**Product:** 250 ml glass reagent bottle with screw cap

**Who it is for**
- Laboratories that mix, store, steam-sterilise and pour solutions and media.
- They reuse each bottle many times, so a drip, a leak or a lost small part spoils work.

**Volume and maker**
- 200,000 a year.
- The maker is a laboratory glassware works with its own plastics moulding.
- Its glass moulds are cut on a lathe, so moulded body shapes must be round.

**Use targets**
- Holds 250 ml below the neck, with at least 50 ml of room above for swirling.
- Rough volume readable from a quarter to three quarters full, in steps of 50 ml or finer, within 10%.
- Pours without the last drop running down the outside.
- Tight upside down and shaken (0.1 bar) after closing by hand to 1 to 2 N·m.
- Opens with no more than 2 N·m, wet or gloved, and comes free within 3 turns.
- Can be left loosely closed, so that it vents in the steriliser.
- Nothing loose may fall into the contents.

**Size and mass**
- No taller than 160 mm shut.
- No more than 250 g empty.
- Does not topple on a 10° slope, empty or filled.

**Must fit**
- Clamps and baskets for a 70 ± 1 mm body.
- GL 45 ware to DIN 168-1: right-hand, one start, 4 mm pitch. Neck major 44.3 to 45.0 mm, minor 41.6 to 42.3 mm; cap major 45.15 to 45.55 mm, minor 42.45 to 42.85 mm.
- Caps already in use, which reach 20.6 mm below the rim.
- The new cap must also seal GL 45 bottles already in the lab, with mouths of 29 to 31 mm. The new mouth stays in that range.

**Environment**
- Steam at 121 °C for 20 minutes, repeatedly.
- Cold store at -20 °C.
- Rated from -40 to 140 °C, and heated only with the cap loose.
- Liquid at 100 °C poured into a bottle at 20 °C.
- Water, ethanol and dilute bleach.

---

**What the brief fixes, and what is hard**

The body diameter and the thread are given. The hard parts lie within a few millimetres of the rim: a seal for mouths that differ by 2 mm, a clean pour, and parts that stay put at 121 °C. The pressure load is small. Shaking at 0.1 bar lifts the cap with 0.01 N/mm² × π × 17.4² = 9.5 N. Heat and tolerance decide more than strength.

**Which glass**

Pouring 100 °C liquid into a 20 °C bottle heats the inside first and stretches the outside, by up to roughly E·α·ΔT/(2(1 - ν)). For soda-lime glass that is 70,000 × 9×10⁻⁶ × 80 / 1.56 = 32 MPa, too much for a scratched bottle. Borosilicate glass 3.3 gives 63,000 × 3.3×10⁻⁶ × 80 / 1.6 = 10 MPa, so I take it.

**Body: 70 mm outside, 250 ml inside**

A 2.3 mm wall leaves a 65.4 mm bore, or 33.6 cm², so 50 ml stands 14.9 mm high. The 250 ml level comes at about 82 mm, in the first curve of the shoulder, and the brim holds about 319 ml. A 3.5 mm wall would be sturdier, but it adds about 35 g over the 65 mm from heel to shoulder and takes the product past 250 g.

The open bottle is 138 mm high. Its base is 4.5 mm thick and pushed up 4 mm in the middle, so it cannot rock on a sagged centre. It stands on three round ridges 0.2 mm high, the outermost 49 mm across. Being rings, they can be turned into the mould.

**A scale that a lathe-cut mould cannot make**

Raised ticks would need mould cuts that are not round, and cut lines would start cracks. The scale is therefore printed in enamel, 0.05 mm thick, and fired. Ticks stand every 25 ml from 50 to 200 ml, long ones every 50 ml, joined by a spine. Their heights, 22.3 to 67.0 mm, follow from the inside shape.

Bare ticks would have to be counted up from 50 ml, and nothing on the bottle would say so. Each long tick therefore has its figure beside the spine, 5 mm high and in the same enamel. The figures stand on the line of their tick, because below the lowest one the wall curves in to the heel.

**The neck**

The neck ring forms the thread at 44.7 mm major and 42.0 mm minor, inside the GL 45 limits. The bore is 30 mm. A collar sits under the thread, its top 22.5 mm below the rim, so caps that reach 20.6 mm down still clear it by 1.9 mm.

**A clean pour without narrowing the mouth**

A flared glass lip is the simplest answer, but blown glass ends in a round edge, and water wets it and creeps down the outside. A plastic spout pushed into the mouth could have a thin edge, yet a 1 mm wall would cut the bore to 28 mm and take the place of the cap's seal.

I put a polypropylene ring round the outside of the rim. Its flared lip is 41.4 mm across and ends 1 mm above the glass in a 0.4 mm land. PP is poorly wetted, so the stream should break there. The flange slopes inward, so the last drop should run back into the bottle.

The ring snaps over a 38.8 mm glass bead. As moulded, its barb is 0.70 mm a side smaller than the bead, so it stretches 0.70 / 18.7 = 3.7% in fitting. The bead's 30° flank turns the barb's grip into a pull that holds the flange on the rim. The foot stands 1 mm above the glass ledge, so a thumbnail can lift the ring for renewal.

Heat sets the catch. PP grows about 150 millionths per kelvin, so at 121 °C the barb opens by 18.7 × 0.00015 × 100 = 0.28 mm a side, and at 140 °C by 18.7 × 0.00015 × 120 = 0.34 mm. With 0.275 mm of scatter between bead and ring, the loosest pair still catches 0.15 mm in steam and 0.70 - 0.34 - 0.275 = 0.09 mm at 140 °C. A barb only 0.62 mm smaller than the bead would keep 0.06 mm in steam and 0.005 mm at 140 °C, which is no hold at all. The glass sets the other limit: the fitted ring is stretched by 0.15 mm a side, so its barb reaches 0.55 mm into a groove 0.7 mm deep. The loosest ring is not stretched at all, and can lift (0.275 - 0.15) / tan 30° = 0.22 mm off the rim.

**Sealing mouths from 29 to 31 mm**

A soft liner would seal them all, but it can drop into the contents. The seal is therefore moulded into the cap, in two parts.

- A slender lip with a 20° cone presses on the 1.5 mm round inside the mouth. It is drawn 0.15 mm into the glass, which is what it springs.
- Outside it, a seat 0.8 mm wide and 34.8 mm across lands on the flat of the rim, with 0.1 mm of squeeze.

With the seat on the rim, the lip misses a 31 mm mouth by 0.5 × cos 20° - 0.15 = 0.32 mm; there the seat seals alone. The seat alone is short and stiff, and could leak on a rim that is not flat. In a 29 mm mouth the lip holds the cap up and seals alone.

Cold favours the seat. At -20 °C the lip shrinks by about 0.09 mm, but the 10 mm of cap between seat and thread shortens by 10 × 0.00015 × 40 = 0.06 mm and draws the seat down.

**Closing, venting and grip**

The cap and neck threads overlap by 10 mm, which is 2.5 turns. The lead angle is 1.7°, far below the friction angle of PP on glass, so a loosened cap stays where it is left. Half a turn lifts it 2 mm. The lip then stands 2 × sin 20° - 0.15 = 0.53 mm off the glass, and steam passes down the thread's play of 0.32 mm a side.

At 2 N·m the fingers must pull 2 / 0.0255 = 78 N round the cap. On a smooth wet surface with friction 0.2 that takes 390 N of squeeze, so the cap has 40 ribs.

The shut skirt clears the collar by 2 mm, and the ceiling clears the pouring ring by 2 mm. The stretched ring is 41.7 mm across and passes inside the cap's 42.65 mm thread crests.

**Plastic for cap and ring**

Polyethylene is too soft at 121 °C. Medical-grade PP stands the steam, ethanol and dilute bleach, and is springy enough for lip and barb. Both pieces are blue.

**How each piece is made at 200,000 a year**

- **Bottle.** Working it from tube gives an even wall but is too slow. It is blown in a split mould, and a neck ring forms thread, collar and bead. It is annealed, printed, and fired in a second pass. This asks for round corners and gentle changes of wall.
- **Cap.** It is injection moulded. The thread is 1.35 mm deep, or 6% of its radius, more than PP will strip, so the core unscrews. The gate is in the middle of the top and the parting line at the skirt's foot, both away from the seals. Lip and seat are thinner than the 2 mm roof, to limit sink. Draft is 1.2°.
- **Ring.** It is injection moulded and gated on its foot, which touches nothing. An outer sleeve draws back first, so that the barb can stretch 2.9% off the core.

Nothing is bought in except material.

**Order of assembly**

1. Inspect, wash and stand up the printed bottle.
2. Press the ring down from above until it snaps home all round.
3. Screw on the cap with a torque-limited chuck.
4. Test samples for leaks, upside down.

**Check against the brief**

- **Capacity:** met; 250 ml stands at 82 mm, with 69 ml above it.
- **Scale:** range and steps met, 50 to 200 ml by 25 ml, with figures at the long ticks. Accuracy is to be tested, since half a millimetre of base thickness shifts the 50 ml tick by about 3%.
- **Clean pour:** to be tested, also with the loosest ring.
- **Tightness at 1 to 2 N·m:** to be tested, above all at the ends of the mouth range. In a 29 mm mouth the lip bears close to its tip, and forcing the cap to 3 N·m may leave a permanent set.
- **Opening torque:** to be tested. The estimate is 1.8 N·m straight after closing at 2 N·m, and 1.3 N·m once the PP has relaxed.
- **Turns to open:** met, 2.5.
- **Venting:** met, at half a turn.
- **Nothing loose:** met for the cap, which is one piece. The ring's hold in steam and at 140 °C is to be tested; the loosest pair catches 0.15 mm in steam, but the 0.09 mm left at 140 °C is thin.
- **Height:** met, 143 mm shut.
- **Mass:** met, about 220 g. The glass is (411 - 319) cm³ × 2.23 = 205 g and the cap about 13 g.
- **Toppling:** met. The worst case is empty, with the centre of mass about 68 mm up: atan(24.5 / 68) = 20°.
- **Body and GL 45 fits:** met; 70 mm, 30 mm bore, threads within limits.
- **Caps already in use:** their reach is met, 1.9 mm clear of the collar. A cap with a flat liner would meet the ring 1 mm above the rim, so the ring must come off for it. Question to the buyer, before the ring's mould is cut: are there such caps in use, and may their bottles do without the ring and its clean pour?
- **Steam, cold store, ethanol and bleach:** suited by material; repeated steaming, the seal at -20 °C and the limits of -40 and 140 °C are to be tested.
- **Hot filling:** to be tested. The neck is up to 7.4 mm thick against 2.3 mm in the body, the price of a threaded neck with a 30 mm bore. It needs slow annealing and is the likeliest place for a heat crack.

design.py (build123d, millimetres) builds the pieces and their assembly, and ends with product, the parts list, where each made piece names the folder of its shop programs. Its other words: bodies: what moves as one, the first standing still; joins: how the copies of a body hold; joints: a tree, each at 0 in the pose drawn; holds_by: the pair that keeps a setting, or hand, or load; stops: copies that meet at the end of a range; order: each copy with the way it comes from, and how far; show: about six seconds of the product at work; comes_out: pulls right out; yearly: how many are made in a year; spec: the ratings, loads, sizes and flows of such a product.

FILE: design.py
"""250 ml borosilicate reagent bottle with a GL 45 screw cap and a pouring ring."""

import math

from build123d import *


# GL 45 to DIN 168-1: round thread, one start, right hand
THREAD_D, PITCH = 45, 4  # neck and cap are drawn plain at one size
# The threads in neck ring and core are cut to these sizes, which leave the play through which a loosened cap vents
NECK_SIZES, CAP_SIZES = {"major": 44.7, "minor": 42}, {"major": 45.35, "minor": 42.65}
THREAD_R, ROOT_R = THREAD_D / 2, NECK_SIZES["minor"] / 2
MOUTH_R, TURNS = 15, 2.5

# Bottle
BODY_R, HEIGHT = 35, 138
NECK_R, COLLAR_R, COLLAR_Z0, COLLAR_Z1 = 21.5, 24.2, 112, 115.5  # 22.5 clear under the rim; a GL 45 cap reaches 20.6 down
WALL, BASE, PUSH_UP = 2.3, 4.5, 4
BORE_R = BODY_R - WALL
THREAD_Z0, THREAD_Z1, LEDGE_Z = 117.5, 133, 134
BEAD_R, BEAD_H, BEAD_EDGE, GROOVE_R, FLANK = 19.4, 1.2, 0.8, 18.7, 30  # holds the pouring ring
MOUTH_EDGE = 1.5  # the round on which the lip seals
# The rows of stipple on the standing ring are three low, round ridges, since the mould is a turned shape
STIPPLE_R, STIPPLE_PITCH, RIDGE_W, RIDGE_CREST, RIDGE_H = 22.5, 2, 1.5, 0.5, 0.2
MARKS_ML, LONG_EVERY_ML = range(50, 201, 25), 50
SCALE_TURN, LONG_TICK, SHORT_TICK = -91.5, 24, 12  # degrees round the body
TICK_W, ENAMEL = 0.5, 0.05
# Figures stand left of the spine, on the line of their tick, in separate strokes: (left end, height of the middle, width, height)
FIGURE_PITCH = 4
FOOT, MIDDLE, TOP = [(0, up, 3, TICK_W) for up in (0, 2.25, 4.5)]
FIGURES = {
    "0": [FOOT, TOP, (0, 2.25, TICK_W, 3.6), (2.5, 2.25, TICK_W, 3.6)],
    "1": [(2.5, 2.25, TICK_W, 5)],
    "2": [FOOT, MIDDLE, TOP, (0, 1.125, TICK_W, 1.35), (2.5, 3.375, TICK_W, 1.35)],
    "5": [FOOT, MIDDLE, TOP, (2.5, 1.125, TICK_W, 1.35), (0, 3.375, TICK_W, 1.35)],
}

# Pouring ring, from its foot; drawn unstretched, it passes inside the crests of the cap's thread when stretched too
RING_H, RING_RIM_H, RING_FOOT_R, RING_LIP_R, RING_LAND = 4, 3, 20.1, 20.7, 0.4
FLANGE_R, FLANGE_EDGE = 18.2, 0.3  # lies on the rim and falls toward the mouth
RING_GRIP, RING_CATCH = 0.15, 0.6  # the barb stays under the bead when the ring is hot
RING_Z = HEIGHT - RING_RIM_H

# Cap, from the foot of its skirt
CAP_H, BAND_R, BAND_H = 25.5, 26.75, 6.5
SKIRT_R, TOP_EDGE, DRAFT = 25.5, 2.1, 1.2
RIBS, FLUTE_R, FLUTE_DEPTH, RIB_FOOT = 40, 2, 0.7, 0.4
GATE_D, DIMPLE_D, DIMPLE_DEPTH = 1.6, 5, 0.4
ROOF, LEAD_IN_R, LEAD_IN_H, ROOT_FILLET = 2, 24, 4, 0.5
HEADROOM = 3  # from the rim to the ceiling
# The slender lip flexes into the mouth and seals first; its squeeze is square to its cone, at 2 N m
LIP_CONE, LIP_W, LIP_TIP, LIP_SQUEEZE, LIP_EDGE = 20, 0.8, 0.5, 0.15, 0.2
# Then the seat lands on the rim, sprung by the roof: a firm stop, and the seal in a wide mouth or in frost, when the lip shrinks away
SEAT_R, SEAT_W, SEAT_SQUEEZE = 17.4, 0.8, 0.1
CEILING = CAP_H - ROOF
CAP_Z = HEIGHT + HEADROOM - CEILING
CAP_THREAD_Z0, CAP_THREAD_Z1 = THREAD_Z1 - TURNS * PITCH - CAP_Z, CEILING - ROOT_FILLET


def tan(degrees):
    return math.tan(math.radians(degrees))


# Profiles are (r, z), or (r, z, radius) at a rounded corner
RIDGE = [(-RIDGE_W / 2, RIDGE_H), (-RIDGE_CREST / 2, 0), (RIDGE_CREST / 2, 0), (RIDGE_W / 2, RIDGE_H)]
BOTTLE_OUTSIDE = [
    (0, PUSH_UP), (9, PUSH_UP, 25), (17.5, RIDGE_H, 8),  # pushed-up base
    *[(STIPPLE_R + row * STIPPLE_PITCH + across, z, 1) for row in (-1, 0, 1) for across, z in RIDGE],  # standing ring
    (30.6, RIDGE_H, 6.5), (BODY_R, 14, 60),  # heel
    (BODY_R, 84, 18), (29.5, 90.5, 3), (29, 93.5, 6), (NECK_R, 102.3, 14),  # stepped shoulder
    (NECK_R, COLLAR_Z0, 1), (COLLAR_R, COLLAR_Z0 + 1.2, 1.5), (COLLAR_R, COLLAR_Z1 - 0.3, 1),  # collar
    (THREAD_R, COLLAR_Z1, 1), (THREAD_R, THREAD_Z1), (ROOT_R, LEDGE_Z, 1),  # thread
    (GROOVE_R, LEDGE_Z, 1), (GROOVE_R, HEIGHT - BEAD_H - (BEAD_R - GROOVE_R) / tan(FLANK), 1.5),  # groove
    (BEAD_R, HEIGHT - BEAD_H, 1), (BEAD_R, HEIGHT, BEAD_EDGE),  # bead
]
BOTTLE_INSIDE = [
    (0, PUSH_UP + BASE), (10, PUSH_UP + BASE, 28), (19.5, RIDGE_H + BASE, 8), (28, RIDGE_H + BASE, 4), (BORE_R, 17, 40),
    (BORE_R, 82.5, 18), (18, 100, 16), (17, 114, 40), (MOUTH_R, 126, 30), (MOUTH_R, HEIGHT, MOUTH_EDGE),
]


def section(profile):
    """The half section through the points of a profile, with its corners rounded."""
    with BuildSketch() as sketch:
        Polygon(*[point[:2] for point in profile], align=None)
        for r, z, radius in (point for point in profile if len(point) == 3):
            fillet(sketch.vertices().sort_by_distance((r, z))[0], radius)
    return Plane.XZ * sketch.face()


def levels(millilitres):
    """The heights at which these volumes stand in the straight part of the body."""
    middle = HEIGHT / 2
    room = revolve(section(BOTTLE_INSIDE + [(0, HEIGHT)]), Axis.Z)
    below = split(room, Plane.XY.offset(middle), Keep.BOTTOM).volume
    return [middle + (1000 * ml - below) / (math.pi * BORE_R**2) for ml in millilitres]


def graduation():
    """Ticks, spine and figures, each as its turn from the spine, the height of its middle, its height and its degrees round the body."""
    ticks, per_mm = levels(MARKS_ML), math.degrees(1 / BODY_R)
    spine = (0, (ticks[0] + ticks[-1]) / 2, ticks[-1] - ticks[0], TICK_W * per_mm)
    figures = [
        ((left - FIGURE_PITCH * (len(str(ml)) - place)) * per_mm, z + up, high, wide * per_mm)
        for ml, z in zip(MARKS_ML, ticks) if ml % LONG_EVERY_ML == 0
        for place, digit in enumerate(str(ml))
        for left, up, wide, high in FIGURES[digit]
    ]
    lines = [(0, z, TICK_W, SHORT_TICK if ml % LONG_EVERY_ML else LONG_TICK) for ml, z in zip(MARKS_ML, ticks)]
    return [*lines, spine, *figures]


def make_bottle():
    outline, lines = section(BOTTLE_OUTSIDE + BOTTLE_INSIDE[::-1]), graduation()
    with BuildPart() as bottle:
        revolve(outline, Axis.Z)
        # The scale is a film of fired enamel on the smooth wall: a cut line would start cracks
        for turn, z, high, arc in lines:
            with BuildSketch(Plane.XZ.rotated((0, 0, SCALE_TURN + turn))), Locations((BODY_R, z)):
                Rectangle(2 * ENAMEL, high)
            revolve(axis=Axis.Z, revolution_arc=arc)
    return bottle.part


def make_pouring_ring():
    pocket = BEAD_R - RING_GRIP
    barb, flank_z = pocket - RING_CATCH, RING_RIM_H - BEAD_H
    outline = section([
        (BEAD_R, 0), (RING_FOOT_R, 0), (RING_FOOT_R + 0.05, RING_H - 1.2, 2),
        (RING_LIP_R, RING_H), (RING_LIP_R - RING_LAND, RING_H),  # flared pouring lip
        (FLANGE_R, RING_RIM_H + FLANGE_EDGE), (FLANGE_R, RING_RIM_H),  # flange
        (pocket, RING_RIM_H, BEAD_EDGE), (pocket, flank_z, 1),  # fits the bead, with no room behind it
        (barb, flank_z - RING_CATCH / tan(FLANK), 0.2),  # the barb presses on the bead's flank, and so draws the flange onto the rim
    ])
    with BuildPart() as ring:
        revolve(outline, Axis.Z)
    return ring.part


def make_cap():
    draft, cone = tan(DRAFT), math.radians(LIP_CONE)
    # The middle of the cone presses into the round of the mouth by the squeeze
    seal_r = MOUTH_R + MOUTH_EDGE - (MOUTH_EDGE - LIP_SQUEEZE) * math.cos(cone)
    seal_z = HEIGHT - MOUTH_EDGE + (MOUTH_EDGE - LIP_SQUEEZE) * math.sin(cone) - CAP_Z
    (tip_r, tip_z), (top_r, top_z) = [(seal_r + dr, seal_z + dr / tan(LIP_CONE)) for dr in (-LIP_W / 2, LIP_W / 2)]
    seat_z, seat_root = HEIGHT - SEAT_SQUEEZE - CAP_Z, SEAT_W / 2 + HEADROOM * draft
    band = section([(0, 0), (BAND_R, 0), (BAND_R - BAND_H * draft, BAND_H, 0.5), (0, BAND_H)])
    skirt = section([
        (0, 0), (SKIRT_R + BAND_H * draft, 0), (SKIRT_R - (CAP_H - BAND_H) * draft, CAP_H, TOP_EDGE),
        (DIMPLE_D / 2, CAP_H), (GATE_D / 2 + DIMPLE_DEPTH, CAP_H - DIMPLE_DEPTH), (GATE_D / 2, CAP_H), (0, CAP_H),  # gate mark
    ])
    inside = section([
        (0, 0), (LEAD_IN_R, 0), (LEAD_IN_R - LEAD_IN_H * draft, LEAD_IN_H, 1),  # plain lead-in
        (THREAD_R, CAP_THREAD_Z0), (THREAD_R, CEILING, ROOT_FILLET),  # thread
        (SEAT_R + seat_root, CEILING, ROOT_FILLET), (SEAT_R + SEAT_W / 2, seat_z, LIP_EDGE),  # seat
        (SEAT_R - SEAT_W / 2, seat_z, LIP_EDGE), (SEAT_R - seat_root, CEILING, ROOT_FILLET),
        (top_r + (CEILING - top_z) * draft, CEILING, ROOT_FILLET), (top_r, top_z), (tip_r, tip_z, LIP_EDGE),  # lip
        (tip_r - LIP_TIP, tip_z, LIP_EDGE), (tip_r - LIP_TIP - (CEILING - tip_z) * draft, CEILING, ROOT_FILLET), (0, CEILING),
    ])
    with BuildPart() as cap:
        revolve(skirt, Axis.Z)
        # Grip: round flutes leave narrow ribs, and run out in the top edge
        with Locations((0, 0, BAND_H)), PolarLocations(SKIRT_R - FLUTE_DEPTH + FLUTE_R, RIBS, start_angle=180 / RIBS):
            Cylinder(FLUTE_R, 2 * CAP_H, rotation=(0, -DRAFT, 0), mode=Mode.SUBTRACT)
        revolve(band, Axis.Z)
        ledge = cap.faces().filter_by(Plane.XY).sort_by(Axis.Z)[1]
        fillet(ledge.inner_wires()[0].edges(), RIB_FOOT)
        revolve(inside, Axis.Z, mode=Mode.SUBTRACT)
    return cap.part


if __name__ == "__main__":
    assembly = Compound(children=[
        Location((0, 0, 0)) * make_bottle(),  # Bottle-1
        Location((0, 0, RING_Z)) * make_pouring_ring(),  # Pouring ring-1
        Location((0, 0, CAP_Z)) * make_cap(),  # Cap-1
    ])

NECK_THREAD = {"male": True, "d": THREAD_D, "pitch": PITCH, "from": [0, 0, THREAD_Z1], "to": [0, 0, THREAD_Z0]}
CAP_THREAD = {"male": False, "d": THREAD_D, "pitch": PITCH, "from": [0, 0, CAP_THREAD_Z0], "to": [0, 0, CAP_THREAD_Z1]}
OPEN, VENT, LIFT = 360 * TURNS, 180, 15  # degrees to free the cap and to vent it; mm to lift it clear
LIP_FREE = round(360 * LIP_SQUEEZE / math.sin(math.radians(LIP_CONE)) / PITCH)  # degrees until the lip leaves the glass
ON_RIBS = {"grip": "Cap-1", "at": [SKIRT_R - 0.2, 0, CAP_Z + (BAND_H + CAP_H) / 2], "hold": "Bottle-1", "source": "worked"}
SEAL = [["Cap-1", "Bottle-1"]]
SEAT_FREE = 4  # degrees until the seat leaves the rim; the pressed lip already holds the roof up a little
BREAK_AWAY = [[0, 1300], [SEAT_FREE, 850], [LIP_FREE, 20]]  # N mm, once the PP has relaxed: seat and lip, the lip's drag, the thread alone
TIGHTEN = [[LIP_FREE, 20], [SEAT_FREE, 1300], [0, 2000]]
BLUE = "#2c36a0 plastic"

product = {
    "name": "250 ml reagent bottle with GL 45 screw cap",
    "yearly": 200000,
    "pieces": {
        "Bottle": {"folder": "bottle", "material": "borosilicate glass 3.3", "finish": "clear", "threads": [NECK_THREAD]},
        "Pouring ring": {"folder": "pouring_ring", "material": "PP medical", "finish": BLUE},
        "Cap": {"folder": "cap", "material": "PP medical", "finish": BLUE, "threads": [CAP_THREAD]},
    },
    "bodies": {"bottle": ["Bottle-1", "Pouring ring-1"], "cap": ["Cap-1"]},
    "joins": [["Pouring ring-1", "Bottle-1", "snap"]],  # it can be prised off to be renewed, which has no joint
    "joints": [
        # 0 is hand-tight, on lip and seat
        {"name": "cap", "type": "screw", "on": "bottle", "moves": "cap", "at": [0, 0, HEIGHT], "axis": [0, 0, 1],
         "pitch": PITCH, "range": [0, OPEN], "comes_out": True, "holds_by": SEAL[0]},
    ],
    "stops": [{"joint": "cap", "at": 0, "between": SEAL[0]}],
    "order": [
        {"put": ["Bottle-1"]},
        {"put": ["Pouring ring-1"], "from": [0, 0, 1], "travel": 10},
        {"put": ["Cap-1"], "from": [0, 0, 1], "travel": 30},
    ],
    "show": [{"move": {"cap": OPEN}, "seconds": 3}, {"move": {"cap": 0}, "seconds": 3}],
    "spec": {
        "size": [2 * BODY_R, 2 * BODY_R, CAP_Z + CAP_H],
        "grams": 220,
        "mates": [["Bottle-1", "GL45 neck"], ["Cap-1", "GL45 cap"]],
        "wetted": ["Bottle-1", "Pouring ring-1", "Cap-1"],
        "meets": ["water", "ethanol", "bleach", "autoclave"],
        "range_c": [-40, 140],  # heated only with the cap loose
        # The pressure is that of shaking it upside down: it is no pressure vessel. It pours with the cap lifted away
        "flows": [{"of": "water", "bar": 0.1, "in": [0, 0, HEIGHT / 2], "out": [0, -BODY_R, CAP_Z], "open": {"cap": OPEN}, "shut": {"cap": 0}}],
        "acts": [
            {"act": "screw cap open", "joint": "cap", "from": 0, "to": OPEN, **ON_RIBS, "by": SEAL, "curve": [*BREAK_AWAY, [OPEN, 10]]},
            # The next two are free moves of the hand; "mate" names what the piece leaves
            {"act": "lift cap off", "mate": "GL45 neck", "from": 0, "to": LIFT, **ON_RIBS, "by": ["weight"], "curve": [[0, 0.13], [LIFT, 0.13]]},
            {"act": "lift and pour", "mate": "bench", "from": 0, "to": 120, "grip": "Bottle-1", "at": [BODY_R, 0, 55], "by": ["weight"],
             "curve": [[0, 4.5], [60, 4.5], [120, 2.1]], "source": "worked"},  # N against the tilt, from full to empty
            {"act": "screw cap close", "joint": "cap", "from": OPEN, "to": 0, **ON_RIBS, "by": SEAL, "curve": [[OPEN, 10], *TIGHTEN]},
            {"act": "loosen screw cap to vent", "joint": "cap", "from": 0, "to": VENT, **ON_RIBS, "by": SEAL, "curve": [*BREAK_AWAY, [VENT, 10]]},
        ],
    },
}
